Subject: Steered drive wheel for our robotic lawn mower

We sell garden machines online and need a rear wheel module for a 14 kg mower: a steered wheel with its motor in the hub. We plan 30,000 a year. It is a middle-priced product, so cost matters, but returns cost us more. A customer must be able to change the whole module at home, one way round only, without calibration.

The chassis face is 124 mm above the ground. Its round-ended opening is 88 x 52 mm, with four M4 threads at 92 x 56 mm and a 4.2 mm locating hole 36 mm along and 27.5 mm across from the centre. Above that face there is 95 mm of height, leads excepted. Below it, everything that swings must stay within 85 mm of the steering axis. Mass: under 2 kg.

The mower climbs 70 % slopes, and this wheel gives a third of the push. We want 0.6 m/s, at least 100 degrees of steering each way, a quarter turn within 1.2 s, and the angle known at power-up. The battery is 18 V. All power electronics stay on our main board.

The wheel carries 70 N standing and 210 N in a shock. Parcels get dropped and mowers hit kerbs, so it must also take 210 N sideways on the tyre, 2 mm above the ground, and a hand forcing the steering against its end with 7 N m. It lives in wet grass, at up to 60 °C in a van, to IP54, for five seasons without service.

The maker should be an ordinary garden machinery firm: sheet metal, welding, machining, plastics, rubber and electronics assembly, with regular suppliers of castings, forgings, extrusions, powder metal, springs, motors and coatings.

The designer's answer:

## What the mower asks of one wheel

A 100 mm tyre puts the axle 50 mm above the ground.

- **Climbing:** 14 × 9.81 × sin 35° / 3 = 26 N, or 1.3 N m at the wheel. Grass and seals come on top, so I aim for 2 N m.
- **Speed:** 0.6 m/s is 115 rpm.
- **Steering at standstill:** with 70 N spread over a 67 mm tyre and friction of 0.8, 70 × 0.8 × 0.067 / 4 = 0.94 N m.
- **Side knock:** 210 N near the ground acts far below the steering bearings and governs the shaft.

## Getting two drives through one opening

| Choice | Taken | Rejected | Why it loses |
|---|---|---|---|
| Steering motor | beside the shaft | on top of it | it would close the shaft's bore to the cable; over these bearings, which end 60 mm above the chassis face, its 57 mm would also make 117 against 95 |
| Steering drive | gear motor and spur pair | gear motor direct | 0.7 N m against 0.94 needed |
| Wheel drive | motor and planetary stage | the same motor direct | 2 N m needs 2 / 0.52 × 18 = 69 mm of stack in a 67 mm tyre |
| Fork | two legs | one leg | one axle joint would take about 10 N m under 210 N; two legs take about 105 N each |
| Wheel cable | up a hollow shaft | outside the pivot | it would need slack for the whole swing and a second sealed opening |

The steering axis is at one round end of the housing, 18 mm from its middle. The gear motor's output is 7 mm off its centre, so its 37 mm body starts 16.5 mm from the pivot; the upper bearing's seat wall ends at 16.2 mm. The wheel stands under the pivot without trail.

## Steering: torque, angle and the knock

The 12 V gear motor gives 0.7 N m at 35 rpm. Through 21 and 49 teeth that is 0.7 × 2.33 × 0.95 = 1.55 N m and 90 degrees/s. The pinion's shaft has a second bearing in the lid.

Two 6001 bearings stand 50.5 mm apart. The knock acts 127.5 mm below the lower one: 210 × 0.1275 = 26.8 N m. The upper bearing takes 530 N and the lower 740 N, against a static rating of about 2.3 kN. At the lower journal, 12 mm with a 7 mm bore, bending is 26.8 N m / 150 mm³ = 178 MPa. Cold-drawn 304 yields at about 350 MPa. Five ribs wedge the bottom cover against the housing, so the lower bearing is propped from all sides.

Two 3 mm dowels on a 15 mm circle carry the torque from fork to shaft: 7 N m gives 467 N each, or 66 MPa in shear. A lug under the gear meets a wall on the housing's deck at 120 degrees each way.

The cable leaves through the shaft's top, so the angle sensor sits beside a ring magnet on the shaft. It reads absolute angle. Its zero is written at assembly, so modules interchange.

## Drive inside the tyre

The brushless outer rotor has 12 slots, 14 poles and an 18 mm stack. I estimate 0.52 N m at 2.4 A and 0.78 N m at 3.6 A, still to be tested. The sun has 19 teeth, three planets 29 and the ring 77. With the carrier keyed to the axle, the wheel gets 0.52 × 77/19 × 0.95 = 2.0 N m, and 3.0 at peak.

At 0.6 m/s the rotor turns at 464 rpm. With estimates of 0.146 V s/rad and 0.81 Ω a phase, it needs √3 × (48.6 × 0.146 + 2.4 × 0.81) = 15.7 V from the 18 V battery.

Two 6000 bearings carry the wheel, 68.8 mm between centres. The side knock's 48 mm lever loads each with 210 × 48 / 68.8 = 147 N, besides the thrust. A gauged shim sets end play to 0–0.1 mm.

## Materials and processes at 30,000 a year

This volume pays for moulds, dies and press tools; cutting is mostly for shafts, seats, holes and threads. The processes suit the maker and its regular suppliers; only winding the stator, planned in-house, is new to the maker: it needs a winding machine, or the motor supplier does it.

| Pieces | Material | Process and what it asks |
|---|---|---|
| Housing, lid, bottom cover | PBT-GF30 | injection moulded with draft; the steering bearings' seats bored. It doesn't swell in the wet |
| Collar | acetal | injection moulded |
| Slot insulators, magnet cage | PA6-GF30 | injection moulded |
| Planets | PA6 | moulded over their bearings |
| Fork, hub shell, hub cover | aluminium A380 | die cast with draft and machining stock; seats machined, painted |
| Steering gear, pinion, sun hub, carrier, ring gear | sintered steel | pressed along the axis, so no undercuts |
| Steering shaft | stainless 304 | turned, milled, ground |
| Axle | 42CrMo4 | turned, milled, ground, nickel plated for the seals |
| Planet pins | 23MnB4 | cold headed, ground |
| Laminations | M400-50A | stamped, bonded |
| Rotor cup | DC01 | drawn, zinc plated |
| Cable clip; thrust washers | stainless 304; 301 | stamped |
| Tyre | natural rubber | pressed in a segmented mould |
| Gasket | closed-cell EPDM foam | die cut |
| Boards | FR4 | etched, populated |

Bought: gear motor, bearings, magnets, winding wire, Hall latches, seals, vent, spring guard, fasteners, cable and plugs.

## Water, and a cable that twists

Lip seals close both hub bosses and both ends of the steering unit. O-rings close lid, bottom cover and hub cover, and a membrane vent levels the pressure in the steering unit. The chassis squeezes the 3 mm gasket to 2 mm.

The 4 mm wheel cable leaves the hollow axle in a spring guard, runs along the fork under a clip and rises through the shaft. It is potted in the shaft's foot and free above, so the twist spreads over about 150 mm of jacket and 100 mm of loose cores. Three plugs meet the main board.

## Building it, and changing it

The stator is wound on the axle; rotor, carrier, shell, ring gear and cover follow, then the hub seals. In the steering unit, gear motor and bottom cover go into the housing first, then shaft, upper bearing, gears, angle board and lid. The fork is screwed to the shaft's foot from below and the wheel enters its open slots. The cable is drawn through and potted, and its plugs go on last, since they don't pass the shaft's 7 mm bore.

The customer undoes four screws and three plugs. A peg stops wrong fitting.

## Check against the brief

| Target | Verdict |
|---|---|
| Chassis face at 124 mm, opening, threads, locating hole | met: 116 + 8 = 124 mm; the lid is 86.2 x 50.2 mm in 88 x 52, the holes are at 92 x 56 and the 4 mm peg at 36 and 27.5 |
| 95 mm above the face | met: 85 mm, at the vent |
| Within 85 mm of the axis | met without the brake: 76 mm, at the cable guard; the brake must keep within 85 mm too |
| Under 2 kg | open: specified at 1.74 kg, my estimate from the pieces without the brake, which leaves 0.26 kg for it, the gear motor's overload protection and the chassis screws' sleeves; to be weighed with all three |
| 70 % slope | torque met by calculation: 1.3 of 2.0 N m, and from lug to lug 2.2 of the 3.0 peak; motor and grip on wet grass to be tested |
| 0.6 m/s on 18 V | met at 18 V by calculation: 15.7 V; to be tested on a low battery, whose voltage I must ask you: under 15.7 V the winding needs fewer turns |
| 100 degrees each way | met: 120 |
| Quarter turn in 1.2 s | met at rated speed: 1.0 s |
| Angle at power-up, swap without calibration | met: 240 degrees of travel within one absolute turn, zero stored in the sensor |
| Power electronics on the main board | met |
| 70 and 210 N, side knock, 7 N m at the stop | shaft, steering bearings and dowels hold by calculation; fork and its screws, wheel, axle, housing and stop to be tested |
| IP54, 60 °C, five seasons | open until the chassis screws' holes have metal sleeves; then to be tested, above all the twisting cable and the gear motor's brushes, once you give the hours per season |
| Middle price | open, not costed: pieces, tools and assembly are to be priced against your target |

Weak spots, of which the gear motor's overload, the missing brake and the chassis screws stay open:

- The steering has no slip clutch. Away from the stops, a 7 N m knock puts 7 × 21/49 = 3 N m into a 0.7 N m gear motor. It needs a slip clutch or a gearbox that stands 3 N m; the model has neither yet.
- Holding the mower on a slope without power is missed: shorting the motor only slows the wheel, so a mower that stops on a slope could roll into someone. The hub is full, so before release the fork's left leg needs a spring-applied brake that acts on the hub cover and holds this wheel's share of the mower without power: 26 N × 0.05 m = 1.3 N m on a 70 % slope. I still have to work out its spring, a lining that grips when wet, its electric release with the wires to the main board, and how it fits the 10.8 mm between hub cover and leg. The model still lacks this brake.
- On a hard 70 % slope, rolling from lug to lug asks an estimated 2.2 N m for a moment, above the rating but within the peak.
- The wheel cable has no connector below the lid, so a damaged cable costs a module.
- The chassis screws bear on plastic without sleeves, so their torque is held to 0.8 N m. A customer can't gauge that by hand, and creep in a hot van loosens them, so the four holes must get metal sleeves.

design.py (build123d, millimetres) builds the pieces and their assembly, and ends with product, the parts list, where each made piece names the folder of its shop programs. Its other words: bodies: what moves as one, the first standing still; joins: how the copies of a body hold; joints: a tree, each at 0 in the pose drawn; stops: copies that meet at the end of a range; couples: gears, screws, belts and cables; cables: drawn only; order: each copy with the way it comes from, and how far; show: about six seconds of the product at work; stands: false if it is held, hung or bolted down; mounted: what a wall, door or bench holds; part_of: the larger machine; in_place: wound, tied or threaded where it sits; carries: the load of its use; yearly: how many are made in a year; spec: the ratings, loads, sizes and flows of such a product; drives: what moves each axis. Part 1 of 3:

FILE: design.py
"""Steered hub motor wheel module: the rear wheel of a robotic mower."""

import copy
import functools
import math

from build123d import *


# ---------------------------------------------------------------- Axes
AXLE_Z = 50  # the wheel's axis above the ground
FORK_Z = 108  # the seat of the steering shaft on the fork
FLANGE_Z = 116  # the flange's underside
STEER = 3
STEER_LIMIT = 120  # each way

# ---------------------------------------------------------------- Housing, lid and bottom cover: heights from the flange's underside
MIDDLE = 18  # the housing's middle from the steering axis; its left end is round about that axis
FLANGE_L, FLANGE_W, FLANGE_T, FLANGE_R = 103, 68, 8, 6
FLANGE_RIM, FLANGE_FLOOR, RIB = 2.5, 3, 2  # the flange is cored from above
MOUNT_L, MOUNT_W, MOUNT_D = 92, 56, 4.5  # chassis face: four M4 clearance holes to ISO 273
MOUNT_BOSS, MOUNT_SINK_D, MOUNT_SINK = 10, 8, 1  # the mower's screws take 0.8 N m, and their 8 mm heads bear with 30 MPa
CHASSIS_PEG_AT, CHASSIS_PEG_D, CHASSIS_PEG = (-18, 27.5), 4, 3  # it enters a hole of the chassis one way round only
LAND_R, LAND_Z, GASKET_T = 28.8, 6, 3  # the chassis squeezes the foam gasket by a third, with about 60 N
BODY_R, WALL, BODY_DRAFT, DRAFT = 24.9, 2.8, 0.6, 1
SEAM_Z, DECK_T, TONGUE_R, HAUNCH = 65, 3, 22.2, 2.4
DECK_Z = SEAM_Z + DECK_T
RECESS_R, RECESS_Z, PLATE_T = 24.5, 4.6, 2.5
LID_H, LID_R, LID_WALL, LID_DRAFT, BAND_R, BAND_H = 24, 25.1, 2.3, 2.2, 24.7, 3
LID_ROOT_R, LID_BOSS_R = 1.2, 0.6  # where wall and bosses meet the ceiling; the bosses' is less, so that the top doesn't sink
CORD, GLAND, GLAND_W = 1.5, 1.15, 2.2  # O-ring cord, and the depth and width of its room
COLUMNS = [(MIDDLE, 17), (MIDDLE, -17)]
LID_SCREWS = [*COLUMNS, (53.5, 0)]
COLUMN_D, COLUMN_TOP, INSERT_D, INSERT_L = 7.6, 84, 4, 5
BOSS_Z, WELL_D, WELL_WALL = 43, 7, 1.2  # the bottom cover's screw wells reach up to the housing's bosses
SCREW_PAD, SCREW_WELL, M3_CLEAR, M3_SINK = 2, 6.2, 3.4, 6.72
LEAD_AT, VENT_AT, VENT_D = (8.5, 13.5), (34, -14), 6
GROMMET_HOLE, GROMMET_BORE, GROMMET_T, GROMMET_LIP = 6, 3.5, 1.5, 1.5  # for the steering lead
GROMMET_ROOM = GROMMET_HOLE + 2 * GROMMET_LIP + 1
LID_SEAL, LID_SEAL_RISE, LID_SEAL_FLOOR = (10, 16, 4), 1.5, 1.2  # it runs on the steering shaft's nose
SPIGOT_PLAY = 0.15  # a side, between two mouldings
RAIL_ANGLE, PROP_GRIP = 64, 0.04  # the bottom cover's ribs are wedged against the housing's round end and two rails
PROP_ANGLES = (RAIL_ANGLE, 120, 180, -120, -RAIL_ANGLE)

# ---------------------------------------------------------------- Steering drive
MODULE, PRESSURE_ANGLE = 0.8, 20
GEAR_TEETH, PINION_TEETH = 49, 21
MOTOR_X = MODULE * (GEAR_TEETH + PINION_TEETH) / 2
MOTOR_D, MOTOR_OFF, MOTOR_RING, MOTOR_THREAD, MOTOR_BOSS = 37, 7, 31, 3, 12  # 37 mm gear motor
MOTOR_SHAFT, MOTOR_SHAFT_L, MOTOR_FLAT, MOTOR_FLAT_L = 6, 21, 5.5, 12
MOTOR_GEARS, MOTOR_CAN, MOTOR_TAG, MOTOR_TAG_L, MOTOR_WASHER = 26.5, 30.8, 11, 6, 0.5
MOTOR_SEAT, STEER_BACKLASH = MOTOR_BOSS + 0.05, 0.16
GEAR_HUB_D, GEAR_HUB, GEAR_W, GEAR_FLATS = 17, 4, 6, 10.6
PINION_Z, PINION_W, PINION_RECESS_D = 71.5, 7.5, 9
PINION_BEARING, PINION_BEARING_Z, PINION_BOSS = (6, 7, 10, 3), 82.7, 13.6  # MR106, in the lid, on the end of the gear motor's shaft
LUG_RADII, LUG_ANGLE, STOP_RADII, STOP_H = (13.6, 17.1), 24, (14.4, 17.4), 3.5
STEER_BEARING = (12, 17.1, 28, 8)  # 6001: bore, inner ring, outside, width
STEER_WAVE = (23, 27.6, 0.3, 1.4)  # wave washer: bore, outside, sheet, working height; 3.4 high when free, it lifts the shaft with 40 N
STEER_SEAL = (14, 30, 7)
SEAL_Z, LOWER_BEARING_Z, SEAT_WALL = 2, 9.5, 2.2
BOARD_T, BOARD_Z, BOARD_POSTS = 1.2, 80.2, [(34, 13), (34, -13)]
BOARD_X0, BOARD_X1, BOARD_W = 11, 43.5, 40
MAGNET_D, MAGNET_BORE, MAGNET_T = 20, 10, 4
SENSOR_R = 13.6  # over the steel gear, the low-field angle sensor sees 130 mT along the radius and 31 mT across it
LEAD_SOCKET, MOTOR_SOCKET = (38.5, 0), (27, -11.4)  # on the board; they open toward +x and -y
SOCKET_PITCH, SOCKET_MOUTH, SOCKET_H, SOCKET_GRIP = 1.5, 3.4, 2, 1.2  # Molex Pico-Lock
WIRE_WAY, WIRE_WAY_L, WIRE_WAY_W = (MOTOR_SOCKET[0], -18.8), 7.5, 3  # the motor's plug passes the deck here

# ---------------------------------------------------------------- Steering shaft and collar: heights from the fork's seat
RISE = FLANGE_Z - FORK_Z
COLLAR_D, COLLAR_T, COLLAR_GAP = 23.2, 1, 0.2
COLLAR_ROOT_R, NOTCH_W, NOTCH_DRAFT = COLLAR_T / 2, 6, 4  # its inside corner, and the notch for the cable
FOOT_D, FOOT_H, SHAFT_BORE = 21, 8.5, 7
FOOT_CIRCLE, FOOT_THREAD, FOOT_DRILL = 15, 6, 7.1
M4_D, M4_PITCH, M4_CORE, M4_CLEAR, M4_SINK = 4, 0.7, 3.3, 4.5, 8.96  # ISO 10642
DOWEL_D, DOWEL_L, DOWEL_OUT, DOWEL_TIGHT, DOWEL_SLIP, DOWEL_ROOM = 3, 8, 2.5, 2.98, 3.03, 0.9  # ISO 2338, tight in the foot; they carry the steering torque
SHAFT_WAIST, CABLE_SLOT, SLOT_LOW, SLOT_HIGH, SLOT_REACH = 11.8, 5, 7, 9.5, 3
SHAFT_SHOULDER = RISE + LOWER_BEARING_Z
SHAFT_GEAR = RISE + DECK_Z
SHAFT_GROOVE = SHAFT_GEAR + GEAR_HUB + GEAR_W
SHAFT_MAGNET = SHAFT_GROOVE + 2.1  # the magnet's middle is level with the sensor
SHAFT_TOP = RISE + SEAM_Z + LID_H + LID_SEAL_RISE + 1.5  # the nose ends above the lid, so that nothing fixed grips the cable
GROOVE_W, CIRCLIP_T = 1.1, 1  # DIN 471

# ---------------------------------------------------------------- Fork: heights from the axle
FORK_T, FORK_DRAFT = 5.5, 1.3  # at the parting line
LEG_X, LEG_W, LEG_END, LEG_CORNER = 46.6, 28, -13, 7
BRIDGE_Z, BRIDGE_W, BRIDGE_SWELL, SHOULDER, SHOULDER_R = 55.7, 40, 27, 7.7, 2
PAD_X, PAD_TOP, PAD_LOW, PAD_STOCK = 50.2, 17, -7, 0.8
INNER_X, THRUST_D, THRUST_T = 44.3, 16, 1.5  # the axle's shoulders, and the washers between them and the legs
POCKET_PLAY, FORK_LEAD = 0.1, 1.5  # the nuts draw each leg in by this play; pockets and slots have a lead-in
POCKET_X, POCKET_REACH, POCKET_R = INNER_X + THRUST_T + POCKET_PLAY, THRUST_D / 2 + 0.5, 3
SEAT_Z, SEAT_D = FORK_Z - AXLE_Z, 24
CLIP_AT, CLIP_SEAT, CLIP_W, CLIP_T = (20, -7.5), 12, 7, 0.6
CLIP_TAIL, CLIP_H, CLIP_FOOT_R, CLIP_HOOK_R, CLIP_LIP = 3.5, 4.5, 0.8, 1.5, 1.8
EJECTOR_D, EJECTOR_SINK = 4, 0.2
EJECTORS = [(LEG_X, -1), (LEG_X, 35), (30.5, BRIDGE_Z)]

# ---------------------------------------------------------------- Wheel: places along the axle from the steering axis
TYRE_MID, TYRE_W, TYRE_R, CROWN_R, EDGE_R = 1.5, 67, 50, 45, 42.5
LUGS, BAR_R, BAR_W, LUG_POCKET = 8, 48.6, 11.6, 0.5
SIDE_LUG_R = (48, 45.7)  # the shoulder lugs' tread, at their heel and at the tyre's edge
LUG_ROOT_R, LUG_EDGE_R = 1.2, 0.6
TYRE_LEFT, TYRE_RIGHT = TYRE_MID - TYRE_W / 2, TYRE_MID + TYRE_W / 2
FACE_LEFT, BOSS_LEFT, BOSS_RIGHT, BOSS_D = -33, -42.7, 43.2, 33.4
SHELL_R, SHELL_LIP_R, SHELL_WALL, SHELL_DRAFT, CORE_DRAFT = 40.5, 41.8, 2.4, 0.6, 1.2
SHELL_BORE, KEY_RIB_W, KEY_RIB_H = 78, 4, 0.9
BOLT_R, BOLTS, BOLT_BOSS, BOLT_THREAD = 35, 6, 6.4, 10.5
COVER_RIM, COVER_GROOVE, COVER_BREAK, STOCK = 6.5, 2.7, 0.3, 0.5
AXLE_D, AXLE_FLATS, AXLE_LEFT, AXLE_RIGHT = 10, 8, -64, 65.5  # M10 ends
AXLE_PITCH, AXLE_THREAD_END, AXLE_CREST = 1.5, 47, 9.9  # the crests of M10 6g, at which axle and nuts are drawn: the bearings pass them freely
WASHER_T, NUT_H, NUT_FLATS, NUT_FLANGE = 2, 9.5, 15, 19.5

# ---------------------------------------------------------------- Hub motor and its planetary stage
SUN_TEETH, PLANET_TEETH = 19, 29
RING_TEETH = SUN_TEETH + 2 * PLANET_TEETH
ORBIT_R = MODULE * (SUN_TEETH + PLANET_TEETH) / 2
WHEEL_BEARING, ROTOR_BEARING, PLANET_BEARING = (10, 15.1, 26, 8), (10, 12.9, 19, 5), (5, 8.5, 16, 5)  # 6000, 6800, 625
WHEEL_SEAL, SEAL_LEAD = (10, 18, 4), 0.8  # pressed in from outside, flush with the boss
WHEEL_SHIM = (10, 16, 0.5)  # picked by gauge in steps of 0.1, to leave the wheel 0 to 0.1 of end play between solid faces
LEFT_BEARING, RIGHT_BEARING, COVER_MOUTH = -38, 30.8, -28
SHIM_Z = LEFT_BEARING + WHEEL_BEARING[3]
CARRIER_Z, CARRIER_L, CARRIER_T, CARRIER_HUB, CARRIER_LOBE = SHIM_Z + WHEEL_SHIM[2], 8.5, 4, 17, 10
CARRIER_END = CARRIER_Z + CARRIER_L
SNAP_RING_W, SNAP_RING_GAP = 1.3, 2  # the carrier's circlip has no lugs, so the planets' teeth pass over it
KEY_W, KEY_L, KEY_DEEP, KEY_HIGH = 3, 8, 1.8, 1.4  # DIN 6885
PLANET_Z, PLANET_W, PLANET_LIP, PLANET_BACKLASH = -19.5, 7, 1, 0.24
PIN_HEAD_D, PIN_HEAD, PIN_L = 8, 0.8, 11
RING_Z, RING_W = -20, 8
SUN_BORE, HUB_FLANGE_Z, HUB_FLANGE_D, HUB_TUBE_D, HUB_CIRCLE = 10.2, -12, 37, 23, 30
ROTOR_BEARING_Z, HUB_RELIEF_D, HUB_RELIEF = -10, 14.5, 0.3
HUB_END = ROTOR_BEARING_Z + 2 * ROTOR_BEARING[3]
CUP_Z, CUP_H, CUP_T, CUP_BORE, CUP_CORNER = -9, 30, 2.5, 55, 5
POLES, POLE_ARC, POLE_L, AIR_GAP = 14, 20, 20, 0.5
FINGER_W, FINGER_H = 2.4, 6  # the cage's fingers stand between the magnets
STATOR_Z, STATOR_D, SHEETS, SHEET_T, STATOR_SEAT, STATOR_FLAT = 1.5, 50, 36, 0.5, 12, 5.2
STATOR_L = SHEETS * SHEET_T
STATOR_END = STATOR_Z + STATOR_L
POLE_Z = STATOR_Z + (STATOR_L - POLE_L) / 2
TEETH, TOOTH_W, YOKE_R, SHOE_R, TIP_R, SLOT_OPENING = 12, 4.4, 13, 22.6, 23.6, 2
HALL_ANGLES = (0, 120, 240)  # each between teeth of two phases: it switches where the star winding wants its next step
HALL_OPENING, HALL_R, HALL_PITCH = 4.2, 24.1, 1.27
PEG_ANGLES, PEG_R, PEG_D, PEG_L = (30, 150, 270), 10.4, 2, 1.5
POST_ANGLES, POST_R, POST_D = (45, 165, 285), 23.2, 3  # their pegs centre and clock the Hall board
BOBBIN_T, BOBBIN_H, BOBBIN_BORE, COIL_IN, COIL_OUT, COIL_END = 1, 4.8, 17, 13.8, 21.6, 2.6
BOBBIN_ROOT_R, BOBBIN_RIM, BOBBIN_TIP = BOBBIN_T / 2, 1.4, 1.2  # the collar and the tip walls stand back from the coils by their roots' radius
HALL_BOARD_Z, HALL_BOARD_D, HALL_BOARD_BORE = STATOR_END + BOBBIN_H, 52, 19
AXLE_COLLAR_D, AXLE_COLLAR, AXLE_BODY_D, AXLE_BODY_END = 16, 1.5, 14, RIGHT_BEARING
AXLE_BORE, WINDOW_W, WINDOW_Z = 5.5, 6, (25, 27.2)

# ---------------------------------------------------------------- Wheel cable and its fittings
CABLE_D, PHASE_D, SIGNAL_D, LEAD_D, COPPER_D = 4, 1.1, 0.8, 0.9, 0.5
GUARD_X, GUARD_R, GUARD_BEND, GUARD_D, GUARD_WIRE, GUARD_IN, GUARD_OUT = 65, 8, 116, 5.4, 0.6, 4, 10
SLEEVE_FROM, SLEEVE_L, SLEEVE_D = 3, 37, 7.4
CABLE_Z, CABLE_BEND = FORK_Z + CLIP_H - CABLE_D / 2, 3 * CABLE_D + 0.1  # along the bridge, and up into the shaft

UP, DOWN = (Align.CENTER, Align.CENTER, Align.MIN), (Align.CENTER, Align.CENTER, Align.MAX)


# ================================================================ Sketches that several pieces share
def slope(degrees):
    return math.tan(math.radians(degrees))


def polar(radius, degrees):
    return radius * math.cos(math.radians(degrees)), radius * math.sin(math.radians(degrees))


def circle_of(radius, count, start=0, about=(0, 0)):
    return [tuple(a + b for a, b in zip(about, polar(radius, start + 360 * k / count))) for k in range(count)]


def oval(radius, z):
    """The housing's outline: two half circles, the left one about the steering axis."""
    with BuildSketch(Plane.XY.offset(z)) as outline:
        with Locations((MIDDLE, 0)):
            SlotCenterToCenter(2 * MIDDLE, 2 * radius)
    return outline.sketch


def discs(diameter, z, spots=((0, 0),)):
    with BuildSketch(Plane.XY.offset(z)) as outline:
        with Locations(*spots):
            Circle(diameter / 2)
    return outline.sketch


def bar(start, end, width, z):
    """The outline of a rib or a slot, with round ends about two points."""
    a, b = Vector(start), Vector(end)
    with BuildSketch(Plane.XY.offset(z)) as outline:
        SlotCenterPoint((a + b) / 2, b, width)
    return outline.sketch


def sector(radii, middle, angle, z):
    """A part of a ring, with broken corners."""
    inner, outer = radii
    with BuildSketch(Plane.XY.offset(z)) as outline:
        Circle(outer)
        Circle(inner, mode=Mode.SUBTRACT)
        Polygon((0, 0), *[polar(2 * outer, middle + k * angle / 2) for k in (-1, 0, 1)], align=None, mode=Mode.INTERSECT)
        fillet(outline.vertices(), 0.3)
    return outline.sketch


def section(*corners):
    """Half the section of a round piece, from (radius, height) corners."""
    with BuildSketch(Plane.XZ) as outline:
        Polygon(*corners, align=None)
    return outline.sketch


def rounded(plane, *corners):
    """A polygon from (x, y, corner radius)."""
    with BuildSketch(plane) as outline:
        Polygon(*[c[:2] for c in corners], align=None)
        for x, y, radius in corners:
            if radius:
                fillet(outline.vertices().sort_by_distance((x, y, 0))[0], radius)
    return outline.sketch


def gear_outline(teeth, z=0, backlash=0.08, addendum=1, dedendum=1.25):
    """Involute spur teeth, with one tooth on +x."""
    pitch = MODULE * teeth / 2
    base, tip, root = pitch * math.cos(math.radians(PRESSURE_ANGLE)), pitch + addendum * MODULE, pitch - dedendum * MODULE
    involute = lambda r: math.sqrt((r / base) ** 2 - 1) - math.acos(base / r)
    half = lambda r: math.degrees((math.pi * MODULE - backlash) / (4 * pitch) + involute(pitch) - involute(max(r, base)))
    low = base if base > root + 0.1 else root
    with BuildSketch(Plane.XY.offset(z)) as outline:
        with BuildLine():
            for k in range(teeth):
                at = 360 * k / teeth
                for side in (-1, 1):
                    ThreePointArc(*[polar(r, at + side * half(r)) for r in (low, (low + tip) / 2, tip)])
                    if low > root:
                        Line(polar(root, at + side * half(root)), polar(low, at + side * half(low)))
                Line(polar(tip, at - half(tip)), polar(tip, at + half(tip)))
                Line(polar(root, at + half(root)), polar(root, at + 360 / teeth - half(root)))
        make_face()
    return outline.sketch


# ================================================================ Steering unit
MOUNT_HOLES = [(MIDDLE + i * MOUNT_L / 2, j * MOUNT_W / 2) for i in (-1, 1) for j in (-1, 1)]
MOTOR_SCREWS = [(x, y) for x, y in circle_of(MOTOR_RING / 2, 6, 0, (MOTOR_X + MOTOR_OFF, 0)) if abs(y) > 1]
STOP_ANGLE = 360 - 2 * STEER_LIMIT - LUG_ANGLE
UPPER_BEARING_Z = DECK_Z - STEER_BEARING[3]
UPPER_SHOULDER, LOWER_SHOULDER, SEAL_TOP = UPPER_BEARING_Z - STEER_WAVE[3], LOWER_BEARING_Z + STEER_BEARING[3], SEAL_Z + STEER_SEAL[2]
UPPER_SEAT, LOWER_SEAT = STEER_BEARING[2] + 0.01, STEER_BEARING[2] - 0.08  # the upper ring slides in H7; the lower one is still tight at 60 C
PINION_SEAT = PINION_BEARING[2] - 0.06  # tight
SEAT_STOCK, SHOULDER_BORE = 0.3, 23
ROOM_R = BODY_R - WALL


def wire_slot():
    with BuildPart(mode=Mode.PRIVATE) as slot:
        with BuildSketch(Plane.XY.offset(DECK_Z)):
            with Locations(WIRE_WAY):
                SlotOverall(WIRE_WAY_L, WIRE_WAY_W)
        extrude(amount=-DECK_T - HAUNCH, taper=DRAFT)
    return slot.part


@functools.cache
def housing_moulding():
    cored, seat_bottom, room_h = UPPER_SEAT / 2 - SEAT_STOCK, UPPER_SHOULDER - PLATE_T, SEAM_Z - RECESS_Z
    with BuildPart() as housing:
        # flange: a tray with corner bosses, ribs and a land for the gasket
        with BuildSketch():
            with Locations((MIDDLE, 0)):
                RectangleRounded(FLANGE_L, FLANGE_W, FLANGE_R)
        extrude(amount=FLANGE_T, taper=DRAFT)
        fillet(housing.edges().group_by(Axis.Z)[-1], 0.6)
        with BuildSketch(Plane.XY.offset(FLANGE_T)):
            with Locations((MIDDLE, 0)):
                RectangleRounded(FLANGE_L - 2 * FLANGE_RIM, FLANGE_W - 2 * FLANGE_RIM, FLANGE_R - FLANGE_RIM)
            with Locations(*MOUNT_HOLES):
                Circle(MOUNT_BOSS / 2, mode=Mode.SUBTRACT)
        extrude(amount=FLANGE_FLOOR - FLANGE_T, taper=DRAFT, mode=Mode.SUBTRACT)
        for x, y in MOUNT_HOLES:
            extrude(bar((MIDDLE + math.copysign(MIDDLE, x - MIDDLE), 0), (x, y), RIB, 0), FLANGE_T - 0.5, taper=DRAFT)
        for x in (0, MIDDLE, 2 * MIDDLE):
            extrude(bar((x, 2 - FLANGE_W / 2), (x, FLANGE_W / 2 - 2), RIB, 0), FLANGE_T - 0.5, taper=DRAFT)
        extrude(oval(LAND_R - 0.3, FLANGE_T), LAND_Z - FLANGE_T, taper=DRAFT, mode=Mode.SUBTRACT)
        extrude(oval(LAND_R, 0), LAND_Z, taper=DRAFT)
        extrude(discs(MOUNT_D + 0.3, FLANGE_T, MOUNT_HOLES), -FLANGE_T, taper=DRAFT, mode=Mode.SUBTRACT)
        extrude(discs(MOUNT_SINK_D, 0, MOUNT_HOLES), MOUNT_SINK, taper=DRAFT, mode=Mode.SUBTRACT)
        with Locations((*CHASSIS_PEG_AT, FLANGE_FLOOR)):
            Cone(CHASSIS_PEG_D / 2, CHASSIS_PEG_D / 2 - 0.15, FLANGE_T + CHASSIS_PEG - FLANGE_FLOOR, align=UP)
        chamfer(housing.edges().group_by(Axis.Z)[-1], 0.6)
        # body: a cup that is open below, with the lid's tongue round its deck
        extrude(oval(BODY_R, RECESS_Z), room_h, taper=BODY_DRAFT)
        extrude(oval(TONGUE_R, SEAM_Z), DECK_T, taper=BODY_DRAFT)
        chamfer(housing.edges().group_by(Axis.Z)[-1], 0.4)
        extrude(oval(ROOM_R, RECESS_Z), room_h - HAUNCH, taper=BODY_DRAFT, mode=Mode.SUBTRACT)
        extrude(oval(ROOM_R - (room_h - HAUNCH) * slope(BODY_DRAFT), SEAM_Z - HAUNCH), HAUNCH, taper=45, mode=Mode.SUBTRACT)
        extrude(oval(RECESS_R + 0.05, 0), RECESS_Z, taper=BODY_DRAFT, mode=Mode.SUBTRACT)
        extrude(oval(RECESS_R + 0.35, 0), 0.6, taper=30, mode=Mode.SUBTRACT)
        # two rails carry the round end on past the steering axis; with the bosses under the deck they hold the bottom cover
        with BuildPart():
            for angle in (RAIL_ANGLE, -RAIL_ANGLE):
                extrude(bar(polar(ROOM_R - RIB, angle), polar(BODY_R + RIB, angle), RIB + 2 * room_h * slope(BODY_DRAFT), SEAM_Z), -room_h, taper=BODY_DRAFT)
            extrude(discs(2 * ROOM_R, RECESS_Z), room_h, taper=BODY_DRAFT, mode=Mode.SUBTRACT)
            for x, y in COLUMNS:
                extrude(bar((x, y), (x, math.copysign(BODY_R, y)), COLUMN_D, SEAM_Z), BOSS_Z - SEAM_Z, taper=BODY_DRAFT)
            extrude(oval(BODY_R - 1, RECESS_Z), room_h, taper=BODY_DRAFT, mode=Mode.INTERSECT)
        extrude(discs(INSERT_D, BOSS_Z, COLUMNS), INSERT_L, mode=Mode.SUBTRACT)
        extrude(discs(INSERT_D - 0.1, BOSS_Z, COLUMNS), SEAM_Z - BOSS_Z, taper=BODY_DRAFT, mode=Mode.SUBTRACT)
        # posts for the lid
        extrude(discs(COLUMN_D, DECK_Z, LID_SCREWS), COLUMN_TOP - DECK_Z, taper=BODY_DRAFT)
        extrude(discs(INSERT_D, COLUMN_TOP, LID_SCREWS), -INSERT_L, mode=Mode.SUBTRACT)
        extrude(discs(INSERT_D - 0.2, COLUMN_TOP, LID_SCREWS), DECK_Z - COLUMN_TOP, taper=BODY_DRAFT, mode=Mode.SUBTRACT)
        # upper bearing seat
        extrude(discs(STEER_BEARING[2] + 2 * SEAT_WALL, SEAM_Z), seat_bottom - SEAM_Z, taper=DRAFT)
        revolve(section((0, seat_bottom), (SHOULDER_BORE / 2 - 0.1, seat_bottom), (SHOULDER_BORE / 2, UPPER_SHOULDER), (cored - 0.1, UPPER_SHOULDER), (cored, DECK_Z - 1), (cored + 2 * SEAT_STOCK, DECK_Z), (0, DECK_Z)), mode=Mode.SUBTRACT)
        # on the deck: the stop for both ways, board posts, and holes for the gear motor and its wires
        extrude(sector(STOP_RADII, 0, STOP_ANGLE, DECK_Z), STOP_H, taper=BODY_DRAFT)
        extrude(discs(5, DECK_Z, BOARD_POSTS), BOARD_Z - DECK_Z, taper=BODY_DRAFT)
        extrude(discs(1.8, BOARD_Z, BOARD_POSTS), -7, taper=0.5, mode=Mode.SUBTRACT)
        extrude(discs(MOTOR_SEAT - SEAT_STOCK, DECK_Z, [(MOTOR_X, 0)]), -DECK_T, taper=DRAFT, mode=Mode.SUBTRACT)
        extrude(discs(MOTOR_SEAT + 2 * SEAT_STOCK, SEAM_Z, [(MOTOR_X, 0)]), 1, taper=30, mode=Mode.SUBTRACT)
        extrude(discs(M3_CLEAR, DECK_Z, MOTOR_SCREWS), -DECK_T, taper=DRAFT, mode=Mode.SUBTRACT)
        add(wire_slot(), mode=Mode.SUBTRACT)
    return housing.part


def make_housing():
    with BuildPart() as housing:
        add(housing_moulding())
        # bored in one set-up, which gives the gears their distance: the seats of bearing and motor
        extrude(discs(UPPER_SEAT, DECK_Z), UPPER_SHOULDER - DECK_Z, mode=Mode.SUBTRACT)
        extrude(discs(MOTOR_SEAT, DECK_Z, [(MOTOR_X, 0)]), -DECK_T, mode=Mode.SUBTRACT)
    return housing.part


LID_SEAL_TOP = LID_H + LID_SEAL_RISE
LID_SEAL_SEAT = LID_SEAL_TOP - LID_SEAL[2]
LID_CEILING = LID_H - LID_WALL


def lid_boss(diameter, end):
    """It hangs from the lid's ceiling, with a rounded root."""
    root, tip, foot = diameter / 2, diameter / 2 - (LID_CEILING - end) * slope(DRAFT), diameter / 2 + LID_BOSS_R + 0.1
    with BuildPart(mode=Mode.PRIVATE) as boss:
        revolve(rounded(Plane.XZ, (0, end, 0), (tip, end, 0), (root, LID_CEILING, LID_BOSS_R), (foot, LID_CEILING, 0), (foot, LID_CEILING + 0.5, 0), (0, LID_CEILING + 0.5, 0)))
    return boss.part


def make_lid():
    """Origin on the steering axis, at the seam."""
    ceiling, pad = LID_CEILING, COLUMN_TOP - SEAM_Z
    with BuildPart() as lid:
        extrude(oval(LID_R, BAND_H), LID_H - BAND_H, taper=LID_DRAFT)
        fillet(lid.edges().group_by(Axis.Z)[-1], 1)
        extrude(oval(BAND_R, BAND_H), -BAND_H, taper=BODY_DRAFT)
        with BuildPart(mode=Mode.SUBTRACT) as room:
            extrude(oval(TONGUE_R + SPIGOT_PLAY, 0), ceiling, taper=DRAFT)
            fillet(room.edges().group_by(Axis.Z)[-1], LID_ROOT_R)
        extrude(oval(TONGUE_R + GLAND, 0), GLAND_W, taper=DRAFT, mode=Mode.SUBTRACT)
        extrude(oval(TONGUE_R + GLAND + 0.3, 0), 0.6, taper=30, mode=Mode.SUBTRACT)
        # sunk screws
        with Locations(*LID_SCREWS):
            add(lid_boss(SCREW_WELL + 4, pad))
        extrude(discs(SCREW_WELL, LID_H, LID_SCREWS), pad + SCREW_PAD - LID_H, taper=DRAFT, mode=Mode.SUBTRACT)
        extrude(discs(M3_CLEAR, pad + SCREW_PAD, LID_SCREWS), -SCREW_PAD, taper=DRAFT, mode=Mode.SUBTRACT)
        # seat of the seal round the shaft's nose
        seal, boss, under = LID_SEAL[1] / 2, LID_SEAL[1] / 2 + LID_WALL, LID_SEAL_SEAT - LID_SEAL_FLOOR
        add(lid_boss(2 * boss, under))
        revolve(section((0, LID_H), (boss, LID_H), (boss - 0.2, LID_SEAL_TOP), (0, LID_SEAL_TOP)))
        revolve(section((0, under), (LID_SEAL[0] / 2 + 1, under), (LID_SEAL[0] / 2 + 1, LID_SEAL_SEAT), (seal, LID_SEAL_SEAT), (seal, LID_SEAL_TOP - SEAL_LEAD), (seal + 0.3, LID_SEAL_TOP), (0, LID_SEAL_TOP)), mode=Mode.SUBTRACT)
        # seat of the pinion's bearing, with a shoulder for its outer ring; the lid finds its place by it before it is screwed down
        over_motor, mouth = [(MOTOR_X, 0)], PINION_BEARING_Z - SEAM_Z
        with Locations(*over_motor):
            add(lid_boss(PINION_BOSS, mouth))
        extrude(discs(PINION_SEAT, mouth, over_motor), PINION_BEARING[3], mode=Mode.SUBTRACT)
        extrude(discs(PINION_BEARING[2] + 0.4, mouth, over_motor), 0.6, taper=30, mode=Mode.SUBTRACT)
        extrude(discs(PINION_BEARING[2] - 1, mouth, over_motor), ceiling - mouth, taper=DRAFT, mode=Mode.SUBTRACT)
        # the wall is thinned to the grommet's groove
        extrude(discs(GROMMET_ROOM, ceiling - LID_ROOT_R, [LEAD_AT]), LID_ROOT_R + LID_WALL - GROMMET_T, taper=10, mode=Mode.SUBTRACT)
        extrude(discs(GROMMET_HOLE, LID_H, [LEAD_AT]), -LID_WALL, mode=Mode.SUBTRACT)
        extrude(discs(VENT_D, LID_H, [VENT_AT]), -LID_WALL, mode=Mode.SUBTRACT)
    return lid.part


@functools.cache
def bottom_moulding():
    seat, seal, top = LOWER_SEAT / 2 - SEAT_STOCK, STEER_SEAL[1] / 2 - SEAT_STOCK, LOWER_SHOULDER + PLATE_T
    with BuildPart() as cover:
        extrude(oval(RECESS_R + 0.05 - SPIGOT_PLAY, 0), RECESS_Z - GLAND_W, taper=DRAFT)
        extrude(oval(RECESS_R - GLAND, RECESS_Z - GLAND_W), GLAND_W, taper=DRAFT)
        extrude(oval(RECESS_R - GLAND - PLATE_T, RECESS_Z), PLATE_T - RECESS_Z, taper=DRAFT, mode=Mode.SUBTRACT)
        # tower for the seal and the lower bearing; its ribs centre it in the housing, and prop it against a side load from any way
        extrude(discs(STEER_SEAL[1] + 2 * SEAT_WALL + 0.2, PLATE_T), top - PLATE_T, taper=DRAFT)
        with BuildPart():
            for angle in PROP_ANGLES:
                extrude(bar(polar(seal, angle), polar(BODY_R + RIB, angle), RIB + 0.3, PLATE_T), LOWER_SHOULDER - PLATE_T, taper=BODY_DRAFT)
            extrude(oval(RECESS_R - GLAND - 1, 0), top, mode=Mode.INTERSECT)
            prop, lead = lambda z: ROOM_R + PROP_GRIP - (z - RECESS_Z) * slope(BODY_DRAFT), LOWER_SHOULDER - 1.5
            revolve(section((prop(RECESS_Z), RECESS_Z), (prop(lead), lead), (prop(lead) - 0.6, LOWER_SHOULDER), (2 * BODY_R, LOWER_SHOULDER), (2 * BODY_R, RECESS_Z)), mode=Mode.SUBTRACT)
        revolve(section((0, 0), (seal + 3 * SEAT_STOCK, 0), (seal, SEAL_Z), (seal - 0.1, SEAL_TOP), (seat + 2 * SEAT_STOCK, SEAL_TOP), (seat, SEAL_TOP + 1), (seat - 0.1, LOWER_SHOULDER),
                        (SHOULDER_BORE / 2 + 0.1, LOWER_SHOULDER), (SHOULDER_BORE / 2, top), (0, top)), mode=Mode.SUBTRACT)
        # dimples under the motor's tags
        extrude(discs(7, PLATE_T, [(MOTOR_X + MOTOR_OFF, side * MOTOR_TAG) for side in (1, -1)]), -1.3, taper=30, mode=Mode.SUBTRACT)
        # screw wells
        extrude(discs(WELL_D + 2 * WELL_WALL, PLATE_T, COLUMNS), BOSS_Z - PLATE_T, taper=BODY_DRAFT)
        extrude(discs(WELL_D, 0, COLUMNS), BOSS_Z - SCREW_PAD, taper=BODY_DRAFT, mode=Mode.SUBTRACT)
        extrude(discs(M3_CLEAR, BOSS_Z - SCREW_PAD, COLUMNS), SCREW_PAD, taper=DRAFT, mode=Mode.SUBTRACT)
    return cover.part


def make_bottom_cover():
    with BuildPart() as cover:
        add(bottom_moulding())
        # bored in one set-up: the seats of bearing and seal
        extrude(discs(LOWER_SEAT, 0), LOWER_SHOULDER, mode=Mode.SUBTRACT)
        extrude(discs(STEER_SEAL[1], 0), SEAL_TOP, mode=Mode.SUBTRACT)
    return cover.part


GASKET_IN, GASKET_OUT = BODY_R + 0.2, LAND_R - 0.5


def make_flange_gasket():
    with BuildPart() as gasket:
        extrude(oval(GASKET_OUT, 0), GASKET_T)
        extrude(oval(GASKET_IN, 0), GASKET_T, mode=Mode.SUBTRACT)
    return gasket.part


FOOT_SCREWS, FOOT_DOWELS = circle_of(FOOT_CIRCLE / 2, 4, 45), circle_of(FOOT_CIRCLE / 2, 2, 90)
SHAFT_GROOVE_D = 11.5  # DIN 471, shaft of 12
SHAFT_JOURNAL, SHAFT_PUSH = STEER_BEARING[0] + 0.01, STEER_BEARING[0]  # k6 for the lower bearing, and j6, a push fit, for the upper one
SHAFT_NOSE = LID_SEAL[0] - 0.05  # h11 for the lid's seal, with play for the magnet's glue


def shaft_outline(grind=0):
    """(radius, height) from the top down; grind is the stock on the journals and the seals' lands."""
    journal, push, land, width = SHAFT_JOURNAL / 2 + grind, SHAFT_PUSH / 2 + grind, STEER_SEAL[0] / 2 + grind, STEER_BEARING[3]
    nose, waist = SHAFT_NOSE / 2 + grind, SHAFT_WAIST / 2
    return [(SHAFT_NOSE / 2 - 0.6, SHAFT_TOP), (nose, SHAFT_TOP - 1.2), (nose, SHAFT_MAGNET), (push - 0.2, SHAFT_MAGNET), (push, SHAFT_MAGNET - 0.3),
            (push, SHAFT_GEAR - width - 1), (waist, SHAFT_GEAR - width - 2), (waist, SHAFT_SHOULDER + width + 2), (journal, SHAFT_SHOULDER + width + 1),
            (journal, SHAFT_SHOULDER), (land - 0.3, SHAFT_SHOULDER), (land, SHAFT_SHOULDER - 0.8), (land, FOOT_H),
            (FOOT_D / 2 - COLLAR_ROOT_R, FOOT_H), (FOOT_D / 2, FOOT_H - COLLAR_ROOT_R), (FOOT_D / 2, 0)]


def cable_slot():
    """The cable's way into the foot, with room for its bend."""
    with BuildPart(mode=Mode.PRIVATE) as slot:
        extrude(bar((0, 0), (FOOT_D, 0), CABLE_SLOT, 0), SLOT_LOW)
        extrude(bar((0, 0), (SLOT_REACH, 0), CABLE_SLOT, SLOT_LOW), SLOT_HIGH - SLOT_LOW)
    return slot.part


def make_steering_shaft():
    bore = SHAFT_BORE / 2
    with BuildPart() as shaft:
        revolve(section(*shaft_outline(), (bore, 0), (bore, SHAFT_TOP - 0.5), (bore + 0.5, SHAFT_TOP)))
        with Locations((0, 0, SHAFT_GROOVE)):
            Cylinder(FOOT_D / 2, GROOVE_W, align=UP, mode=Mode.SUBTRACT)
        revolve(section((bore, SHAFT_GROOVE), (SHAFT_GROOVE_D / 2, SHAFT_GROOVE), (SHAFT_GROOVE_D / 2, SHAFT_GROOVE + GROOVE_W), (bore, SHAFT_GROOVE + GROOVE_W)))
        # flats for the gear
        with Locations(*[(0, side * (GEAR_FLATS / 2 + 2), SHAFT_GEAR - 0.5) for side in (1, -1)]):
            Box(FOOT_D, 4, SHAFT_TOP - SHAFT_GEAR + 1, align=UP, mode=Mode.SUBTRACT)
        add(cable_slot(), mode=Mode.SUBTRACT)
        extrude(discs(M4_D, 0, FOOT_SCREWS), FOOT_THREAD, mode=Mode.SUBTRACT)
        extrude(discs(M4_CORE, 0, FOOT_SCREWS), FOOT_DRILL, mode=Mode.SUBTRACT)
        extrude(discs(DOWEL_TIGHT, 0, FOOT_DOWELS), DOWEL_L - DOWEL_OUT + DOWEL_ROOM, mode=Mode.SUBTRACT)
    return shaft.part


def collar_notch():
    with BuildPart(mode=Mode.PRIVATE) as notch:
        with BuildSketch(Plane.YZ):
            Trapezoid(NOTCH_W, SLOT_LOW, 90 - NOTCH_DRAFT, align=(Align.CENTER, Align.MIN))
        extrude(amount=COLLAR_D)
    return notch.part


def make_collar():
    """A splash cap that lies on the shaft's foot, under the seal; its notch straddles the cable."""
    grip, hole, top = FOOT_D / 2 + 0.1, STEER_SEAL[0] / 2 + 0.2, FOOT_H + COLLAR_T
    with BuildPart() as collar:
        revolve(rounded(Plane.XZ, (grip + 0.2, COLLAR_GAP, 0), (COLLAR_D / 2 + 0.1, COLLAR_GAP, 0), (COLLAR_D / 2 - 0.1, top, COLLAR_ROOT_R + COLLAR_T), (hole, top, 0), (hole, FOOT_H, 0),
                        (grip, FOOT_H, COLLAR_ROOT_R), (grip + 0.08, 1, 0)))
        add(collar_notch(), mode=Mode.SUBTRACT)
    return collar.part


def gear_bore(z):
    with BuildSketch(Plane.XY.offset(z)) as outline:
        Circle(STEER_BEARING[0] / 2 + 0.04)
        Rectangle(GEAR_HUB_D, GEAR_FLATS + 0.08, mode=Mode.INTERSECT)
    return outline.sketch


def make_steering_gear():
    with BuildPart() as gear:
        extrude(gear_outline(GEAR_TEETH, GEAR_HUB, STEER_BACKLASH), GEAR_W)
        Cylinder(GEAR_HUB_D / 2, GEAR_HUB, align=UP)
        extrude(sector(LUG_RADII, 180, LUG_ANGLE, GEAR_HUB - STOP_H), STOP_H)  # meets the stop on the deck
        extrude(gear_bore(0), GEAR_HUB + GEAR_W, mode=Mode.SUBTRACT)
        Cone(STEER_BEARING[0] / 2 + 0.4, STEER_BEARING[0] / 2 - 1, 1.4, align=UP, mode=Mode.SUBTRACT)
    return gear.part


def pinion_bore(z):
    """For the gear motor's 6 mm D shaft, with play for the retaining compound."""
    with BuildSketch(Plane.XY.offset(z)) as outline:
        Circle(MOTOR_SHAFT / 2 + 0.03)
        with Locations((0, MOTOR_FLAT - MOTOR_SHAFT / 2 + 0.03)):
            Rectangle(MOTOR_SHAFT, MOTOR_SHAFT, align=(Align.CENTER, Align.MIN), mode=Mode.SUBTRACT)
    return outline.sketch


PINION_RECESS = SEAM_Z + MOTOR_SHAFT_L - MOTOR_FLAT_L - PINION_Z


def make_pinion():
    """The floor of its recess stands on the end of the shaft's flat."""
    with BuildPart() as pinion:
        extrude(gear_outline(PINION_TEETH, 0, STEER_BACKLASH), PINION_W)
        extrude(pinion_bore(0), PINION_W, mode=Mode.SUBTRACT)
        extrude(discs(PINION_RECESS_D, 0), PINION_RECESS, mode=Mode.SUBTRACT)
    return pinion.part


BOARD_HOLE = 2.4


def make_angle_board():
    with BuildPart() as board:
        with BuildSketch() as outline:
            with Locations((BOARD_X0, 0)):
                Rectangle(BOARD_X1 - BOARD_X0, BOARD_W, align=(Align.MIN, Align.CENTER))
            with Locations(*[(0, math.copysign(BOARD_W / 2, y)) for _, y in COLUMNS]):  # clear of the lid's posts
                Rectangle(2 * MIDDLE + COLUMN_D + 1.4, BOARD_W - 2 * COLUMNS[0][1] + COLUMN_D + 1.4, mode=Mode.SUBTRACT)
            with Locations((MIDDLE, WIRE_WAY[1] + WIRE_WAY_W)):  # the motor's wires come up here
                Rectangle(WIRE_WAY[0] + WIRE_WAY_W - MIDDLE, BOARD_W, align=(Align.MIN, Align.MAX), mode=Mode.SUBTRACT)
            fillet(outline.vertices(), 1)
        extrude(amount=BOARD_T)
        extrude(discs(BOARD_HOLE, 0, BOARD_POSTS), BOARD_T, mode=Mode.SUBTRACT)
        extrude(discs(MOTOR_SHAFT + 1.6, 0, [(MOTOR_X, 0)]), BOARD_T, mode=Mode.SUBTRACT)
    return board.part


# ================================================================ Fork
@functools.cache
def fork_casting():
    """Origin on the axle, under the steering axis. It is parted at y = 0."""
    half, mitre = FORK_T / 2, FORK_T / 2 * slope(22.5)
    inside = [(LEG_X - SHOULDER - mitre, BRIDGE_Z - half, SHOULDER_R), (LEG_X - half, BRIDGE_Z - SHOULDER - mitre, SHOULDER_R), (LEG_X - half, LEG_END, 0)]
    outside = [(LEG_X + half - 0.5, LEG_END, 0), (PAD_X + PAD_STOCK, PAD_LOW, 0), (PAD_X + PAD_STOCK, PAD_TOP - 1, 0), (LEG_X + half, PAD_TOP + 1, 0),
               (LEG_X + half, BRIDGE_Z - SHOULDER + mitre, SHOULDER_R + FORK_T), (LEG_X - SHOULDER + mitre, BRIDGE_Z + half, SHOULDER_R + FORK_T)]
    right = inside + outside
    with BuildPart() as fork:
        extrude(rounded(Plane.XZ, *right, *[(-x, z, r) for x, z, r in reversed(right)]), BRIDGE_W / 2 + 1, taper=FORK_DRAFT)
        # seen from above, the bridge swells round the shaft
        with BuildSketch(Plane.XY.offset(LEG_END - 1)) as plan:
            with BuildLine():
                Polyline((-BRIDGE_SWELL, -LEG_W / 2), (-PAD_X - 5, -LEG_W / 2), (-PAD_X - 5, 1), (PAD_X + 5, 1), (PAD_X + 5, -LEG_W / 2), (BRIDGE_SWELL, -LEG_W / 2))
                ThreePointArc((BRIDGE_SWELL, -LEG_W / 2), (0, -BRIDGE_W / 2), (-BRIDGE_SWELL, -LEG_W / 2))
            make_face()
            fillet(plan.vertices().filter_by(lambda v: abs(v.X) < LEG_X), 6)
        extrude(amount=BRIDGE_Z + 2 * FORK_T - LEG_END, dir=(0, 0, 1), mode=Mode.INTERSECT)
        # the legs' ends are rounded
        extrude(rounded(Plane.YZ, (-LEG_W / 2 - 0.5, LEG_END - 0.5, LEG_CORNER + 1), (1, LEG_END - 0.5, 0), (1, 2 * BRIDGE_Z, 0), (-LEG_W, 2 * BRIDGE_Z, 0), (-LEG_W, PAD_TOP, 0), (-LEG_W / 2 - 0.5, PAD_TOP, 0)), 2 * PAD_X, both=True, mode=Mode.INTERSECT)
        mirror(about=Plane.XZ)
        with BuildSketch(Plane.XZ.offset(LEG_W / 2)):
            with Locations(*[(side * x, z) for x, z in EJECTORS for side in (1, -1)]):
                Circle(EJECTOR_D / 2)
        extrude(amount=-EJECTOR_SINK, mode=Mode.SUBTRACT)
    return fork.part


DROPOUT_W = AXLE_FLATS + 0.1


def make_fork():
    with BuildPart() as fork:
        add(fork_casting())
        # milled: pockets for the thrust washers, pads for the nuts, and the slots that hold the axle by its flats
        with BuildSketch(Plane.XY.offset(POCKET_REACH)):
            RectangleRounded(2 * POCKET_X, 2 * (POCKET_REACH + POCKET_R), POCKET_R)
        extrude(amount=-AXLE_Z, mode=Mode.SUBTRACT)
        with BuildSketch(Plane.XY.offset(LEG_END)):
            RectangleRounded(2 * (POCKET_X + FORK_LEAD), 2 * (POCKET_REACH + POCKET_R + FORK_LEAD), POCKET_R + FORK_LEAD)
        extrude(amount=FORK_LEAD, taper=45, mode=Mode.SUBTRACT)
        with Locations(*[(side * (PAD_X + 5), 0, PAD_TOP + 1) for side in (1, -1)]):
            Box(10, BRIDGE_W, AXLE_Z, align=DOWN, mode=Mode.SUBTRACT)
        flank = [(DROPOUT_W / 2, AXLE_CREST / 2, 0), (DROPOUT_W / 2, LEG_END + FORK_LEAD, 0), (DROPOUT_W / 2 + FORK_LEAD, LEG_END, 0)]
        extrude(rounded(Plane.YZ, *flank, *[(-y, z, r) for y, z, r in reversed(flank)]), 2 * PAD_X, both=True, mode=Mode.SUBTRACT)
        # seats and holes for the shaft's foot and the cable clip
        extrude(discs(SEAT_D, SEAT_Z), FORK_T, mode=Mode.SUBTRACT)
        extrude(discs(CLIP_SEAT, SEAT_Z, [CLIP_AT]), FORK_T, mode=Mode.SUBTRACT)
        extrude(discs(DOWEL_SLIP, SEAT_Z, FOOT_DOWELS), -DOWEL_OUT - DOWEL_ROOM, mode=Mode.SUBTRACT)
        extrude(discs(DOWEL_SLIP + 0.6, SEAT_Z, FOOT_DOWELS), -0.5, taper=45, mode=Mode.SUBTRACT)
        extrude(discs(3, SEAT_Z, [CLIP_AT]), -FORK_T, mode=Mode.SUBTRACT)
        extrude(discs(M4_CLEAR, SEAT_Z, FOOT_SCREWS), -FORK_T, mode=Mode.SUBTRACT)
        extrude(discs(M4_SINK + 1, BRIDGE_Z - FORK_T / 2 - 0.5, FOOT_SCREWS), 3, taper=45, mode=Mode.SUBTRACT)
    return fork.part


def thrust_hole():
    with BuildSketch() as outline:
        Circle(AXLE_D / 2 + 0.1)
        Rectangle(THRUST_D, DROPOUT_W, mode=Mode.INTERSECT)
    return outline.sketch


def make_thrust_washer():
    """It spreads the nut's pull from the axle's narrow shoulders over the soft leg."""
    with BuildPart() as washer:
        Cylinder(THRUST_D / 2, THRUST_T, align=UP)
        extrude(thrust_hole(), THRUST_T, mode=Mode.SUBTRACT)
    return washer.part


def make_cable_clip():
    """Origin under its screw hole; the hook lies over the cable."""
    near = -CLIP_AT[1] - CABLE_D / 2
    far, top = near + CABLE_D, CLIP_H + CLIP_T
    with BuildPart() as clip:
        extrude(rounded(Plane.YZ, (-CLIP_TAIL, 0, 0), (near, 0, CLIP_FOOT_R + CLIP_T), (near, CLIP_H, CLIP_HOOK_R), (far, CLIP_H, CLIP_HOOK_R), (far, CLIP_H - CLIP_HOOK_R - CLIP_LIP, 0),
                        (far + CLIP_T, CLIP_H - CLIP_HOOK_R - CLIP_LIP, 0), (far + CLIP_T, top, CLIP_HOOK_R + CLIP_T), (near - CLIP_T, top, CLIP_HOOK_R + CLIP_T),
                        (near - CLIP_T, CLIP_T, CLIP_FOOT_R), (-CLIP_TAIL, CLIP_T, 0)), CLIP_W / 2, both=True)
        extrude(discs(M3_CLEAR, 0), CLIP_T, mode=Mode.SUBTRACT)
    return clip.part


# ================================================================ Wheel: each piece's z runs along the axle, toward the cable
BOLT_SPOTS = circle_of(BOLT_R, BOLTS, 30)
RING_END = RING_Z + RING_W


def shell_radius(z):
    return SHELL_R - (z - TYRE_LEFT) * slope(SHELL_DRAFT)


def key_ribs(play=0):
    """The ribs by which the shell drives the tyre, at the tyre's left edge."""
    with BuildSketch(Plane.XY.offset(TYRE_LEFT)) as ribs:
        with PolarLocations(SHELL_R - 0.6, LUGS):
            RectangleRounded(2 * (KEY_RIB_H + 0.6 + play), KEY_RIB_W + 2 * play, 0.9 + play)
    return ribs.sketch


def brim(lug):
    """The edges between a lug's lofted flanks and its tread."""
    flanks = lug.faces().filter_by(GeomType.BSPLINE).edges()
    return lug.faces().filter_by(lambda face: face.geom_type not in (GeomType.BSPLINE, GeomType.PLANE)).edges().filter_by(lambda edge: edge in flanks)

def make_tyre():
    half, bar_half = TYRE_W / 2, BAR_W / 2
    level = lambda r: Plane(origin=(r, 0, TYRE_MID), x_dir=(0, 0, 1), z_dir=(1, 0, 0))
    both_ends = lambda r, *half: rounded(level(r), *half, *[(-x, -y, radius) for x, y, radius in half])
    long_lug = lambda r, x, y, tip, nose, side_r, tip_r: both_ends(r, (x, -y, side_r), (tip, -nose, tip_r), (tip, nose, tip_r), (x, y, side_r))
    triangle = lambda r, heel, y, tip, heel_r, tip_r: rounded(level(r), (tip, 0, tip_r), (heel, y, heel_r), (heel, -y, heel_r))
    middle = Plane.XY.offset(TYRE_MID)
    with BuildPart() as centre_lug:
        loft([long_lug(EDGE_R, 11.5, 9.9, 22.2, 2.9, 12, 4.5), long_lug(TYRE_R + 0.2, 9.3, 5.7, 16.8, 1.1, 4, 1.4)])
        crest = [(BAR_R, bar_half, LUG_ROOT_R), (TYRE_R, bar_half + 1.6, LUG_ROOT_R), (TYRE_R - 1, half, 0), (0, half, 0)]
        revolve(rounded(Plane.XZ, *[(-r, TYRE_MID + side * z, blend) for side in (-1, 1) for r, z, blend in crest[::side]]), mode=Mode.INTERSECT)
        fillet(brim(centre_lug), LUG_EDGE_R)
        pocket = triangle(TYRE_R - LUG_POCKET - 0.2, 8.7, 4.7, 16.3, 1.2, 1.2)
        extrude(pocket, 1, mode=Mode.SUBTRACT)
        extrude(pocket.mirror(middle), 1, dir=(1, 0, 0), mode=Mode.SUBTRACT)
    with BuildPart() as side_lug:
        heel, edge = SIDE_LUG_R
        loft([triangle(EDGE_R - 0.5, 14.8, 13.5, 36.5, 6.5, 4), triangle(heel + 0.2, 20.3, 5.7, 30, 1.8, 1.8)])
        tread = lambda sink: section(*[(sink - r, TYRE_MID + z) for r, z in ((heel, 10), (heel, 19.5), (edge, half), (TYRE_R + 5, half), (TYRE_R + 5, 10))])
        revolve(tread(0), mode=Mode.SUBTRACT)
        fillet(brim(side_lug), LUG_EDGE_R)
        with BuildPart(mode=Mode.SUBTRACT):
            extrude(triangle(CROWN_R, 21.4, 3.7, 28.2, 1, 1), 5)
            revolve(tread(LUG_POCKET), mode=Mode.INTERSECT)
    with BuildPart() as tyre:
        with BuildSketch(Plane.XZ) as carcass:
            with BuildLine():
                ThreePointArc((EDGE_R, TYRE_LEFT), (CROWN_R, TYRE_MID), (EDGE_R, TYRE_RIGHT))
                Polyline((EDGE_R, TYRE_RIGHT), (shell_radius(TYRE_RIGHT), TYRE_RIGHT), (SHELL_R, TYRE_LEFT), (EDGE_R, TYRE_LEFT))
            make_face()
            fillet(carcass.vertices().group_by(Axis.X)[-1], 0.8)
        revolve(axis=Axis.Z)
        rows = ((centre_lug.part, 0), (side_lug.part, 0.5), (side_lug.part.mirror(middle), 0.5))
        add([copy.deepcopy(lug).rotate(Axis.Z, (k + stagger) * 360 / LUGS) for lug, stagger in rows for k in range(LUGS)])
        crown = tyre.faces().filter_by(GeomType.REVOLUTION).sort_by(SortBy.AREA)[-1]
        fillet(crown.edges().filter_by(GeomType.BSPLINE), LUG_ROOT_R)
        extrude(key_ribs(0.05), TYRE_W, taper=SHELL_DRAFT, mode=Mode.SUBTRACT)
    return tyre.part


def boss_section(plate, face, bearing_shoulder, mouth, way):
    """A bearing boss as cast, with stock in its bores and the seal's lead-in; way points out of the wheel."""
    boss, seal, seat = BOSS_D / 2, WHEEL_SEAL[1] / 2 - STOCK, WHEEL_BEARING[2] / 2 - STOCK
    floor, shoulder, waist = plate - way * SHELL_WALL, bearing_shoulder - way * STOCK, face - way * 2 * SEAL_LEAD
    return rounded(Plane.XZ, (seal + 2 * STOCK, face, 0), (boss - 1, face, 0), (boss - 0.2, face - way * 0.8, 0), (boss + 0.1, plate, 0), (boss + 1, floor, 0), (boss - 0.3, floor, 0.8), (boss - 0.6, mouth, 0),
                   (seat + 0.2, mouth, 0), (seat - 0.3, shoulder, 0.6), (seal + 0.2, shoulder, 0), (seal, waist, 0))


def boss_bores(face, bearing_shoulder, mouth, way):
    """(radius, place) of the bored seats, from the mouth outward; the bearing's is K7."""
    seal, seat = WHEEL_SEAL[1] / 2, WHEEL_BEARING[2] / 2 - 0.002
    return [(seat + 0.4, mouth), (seat, mouth + way * 0.4), (seat, bearing_shoulder), (seal, bearing_shoulder), (seal, face)]


SHELL_BOSS = (BOSS_RIGHT, RIGHT_BEARING + WHEEL_BEARING[3], RIGHT_BEARING, 1)
COVER_BOSS = (BOSS_LEFT, LEFT_BEARING, COVER_MOUTH, -1)
SHELL_MOUTH = [(SHELL_BORE / 2 + 0.5, FACE_LEFT), (SHELL_BORE / 2, FACE_LEFT + 1.4), (SHELL_BORE / 2, RING_END)]


@functools.cache
def shell_casting():
    floor, room = TYRE_RIGHT - SHELL_WALL, SHELL_BORE / 2 - STOCK
    step = RING_END - STOCK
    with BuildPart() as shell:
        with BuildSketch(Plane.XZ) as wall:
            Polygon((room + 0.2, FACE_LEFT - STOCK), (SHELL_LIP_R + 0.05, FACE_LEFT - STOCK), (SHELL_LIP_R - 0.1, TYRE_LEFT), (SHELL_R, TYRE_LEFT), (shell_radius(TYRE_RIGHT), TYRE_RIGHT), (BOSS_D / 2 - 2, TYRE_RIGHT),
                    (BOSS_D / 2 - 2, floor), (room + 0.2 - (floor - FACE_LEFT) * slope(CORE_DRAFT), floor), align=None)
            fillet(wall.vertices().filter_by(lambda v: v.X > BOLT_R and v.Y > 0), 1)
        revolve(axis=Axis.Z)
        extrude(key_ribs(), TYRE_W - 3, taper=SHELL_DRAFT)
        revolve(boss_section(TYRE_RIGHT, *SHELL_BOSS))
        # screw columns and ribs
        with BuildPart():
            for k in range(BOLTS):
                angle = 30 + 360 * k / BOLTS
                extrude(bar(polar(BOLT_R, angle), polar(SHELL_R, angle), BOLT_BOSS + 2 * (floor - step) * slope(DRAFT), floor), step - floor, taper=DRAFT)
                extrude(bar(polar(BOSS_D / 2 - 1, angle), polar(BOLT_R, angle), RIB, floor), -1.5, taper=5)
            Cylinder(room + 0.3, 2 * TYRE_W, mode=Mode.INTERSECT)
    return shell.part


def make_hub_shell():
    with BuildPart() as shell:
        add(shell_casting())
        # faced and bored in one chucking: the mouth for ring gear and cover, the bearing's seat and the seal's
        extrude(discs(2 * TYRE_R, FACE_LEFT), -2 * STOCK, mode=Mode.SUBTRACT)
        revolve(section((0, FACE_LEFT), *SHELL_MOUTH, (0, RING_END)), mode=Mode.SUBTRACT)
        revolve(section((0, RIGHT_BEARING), *boss_bores(*SHELL_BOSS), (0, BOSS_RIGHT)), mode=Mode.SUBTRACT)
        extrude(discs(3, RING_END, BOLT_SPOTS), BOLT_THREAD, mode=Mode.SUBTRACT)
        extrude(discs(2.5, RING_END, BOLT_SPOTS), BOLT_THREAD + 2, mode=Mode.SUBTRACT)
    return shell.part


COVER_R = SHELL_BORE / 2 - 0.03
RIM_END, GROOVE_Z, GROOVE_R = FACE_LEFT + COVER_RIM, FACE_LEFT + COVER_GROOVE, SHELL_BORE / 2 - GLAND


@functools.cache
def cover_casting():
    inner = FACE_LEFT + SHELL_WALL
    with BuildPart() as cover:
        revolve(section((BOSS_D / 2 - 2, FACE_LEFT), (COVER_R + STOCK + 0.2, FACE_LEFT), (COVER_R + STOCK - 0.1, RIM_END), (BOLT_R + 1, RIM_END), (BOLT_R + 0.6, inner), (BOSS_D / 2 - 2, inner)))
        revolve(boss_section(FACE_LEFT, *COVER_BOSS))
        # posts that clamp the ring gear, and ribs
        extrude(discs(BOLT_BOSS + 0.4, inner, BOLT_SPOTS), RING_Z + STOCK - inner, taper=2)
        for k in range(BOLTS):
            angle = 30 + 360 * k / BOLTS
            extrude(bar(polar(BOSS_D / 2 - 1, angle), polar(BOLT_R, angle), RIB, inner), 2, taper=5)
    return cover.part


def make_hub_cover():
    with BuildPart() as cover:
        add(cover_casting())
        # turned: the rim with its broken edge and the O-ring's groove, the posts' ends and the seats
        revolve(section((COVER_R - COVER_BREAK, FACE_LEFT), (COVER_R, FACE_LEFT + COVER_BREAK), (COVER_R, GROOVE_Z), (GROOVE_R, GROOVE_Z), (GROOVE_R, GROOVE_Z + GLAND_W), (COVER_R, GROOVE_Z + GLAND_W), (COVER_R, RIM_END - 0.4),
                        (COVER_R - 0.4, RIM_END), (SHELL_R + 1, RIM_END), (SHELL_R + 1, FACE_LEFT)), mode=Mode.SUBTRACT)
        extrude(discs(SHELL_BORE, RING_Z), 1, mode=Mode.SUBTRACT)
        revolve(section((0, COVER_MOUTH), *boss_bores(*COVER_BOSS), (0, BOSS_LEFT)), mode=Mode.SUBTRACT)
        extrude(discs(M3_CLEAR, FACE_LEFT, BOLT_SPOTS), RING_Z - FACE_LEFT, mode=Mode.SUBTRACT)
        extrude(discs(M3_SINK, FACE_LEFT, BOLT_SPOTS), 2, taper=45, mode=Mode.SUBTRACT)
    return cover.part


AXLE_GROOVE_D, AXLE_GROOVE_END = 9.6, CARRIER_END + CIRCLIP_T  # the circlip lies on the flank that bears the wheel's thrust
AXLE_PLATING = 0.01  # hard nickel, on which the seals run
AXLE_JOURNAL, STATOR_PRESS = WHEEL_BEARING[0] - 0.01 - 2 * AXLE_PLATING, STATOR_SEAT + 0.05 - 2 * AXLE_PLATING  # once plated, g6 for all four bearings, and x6
KEY_Z = CARRIER_Z + KEY_L / 2
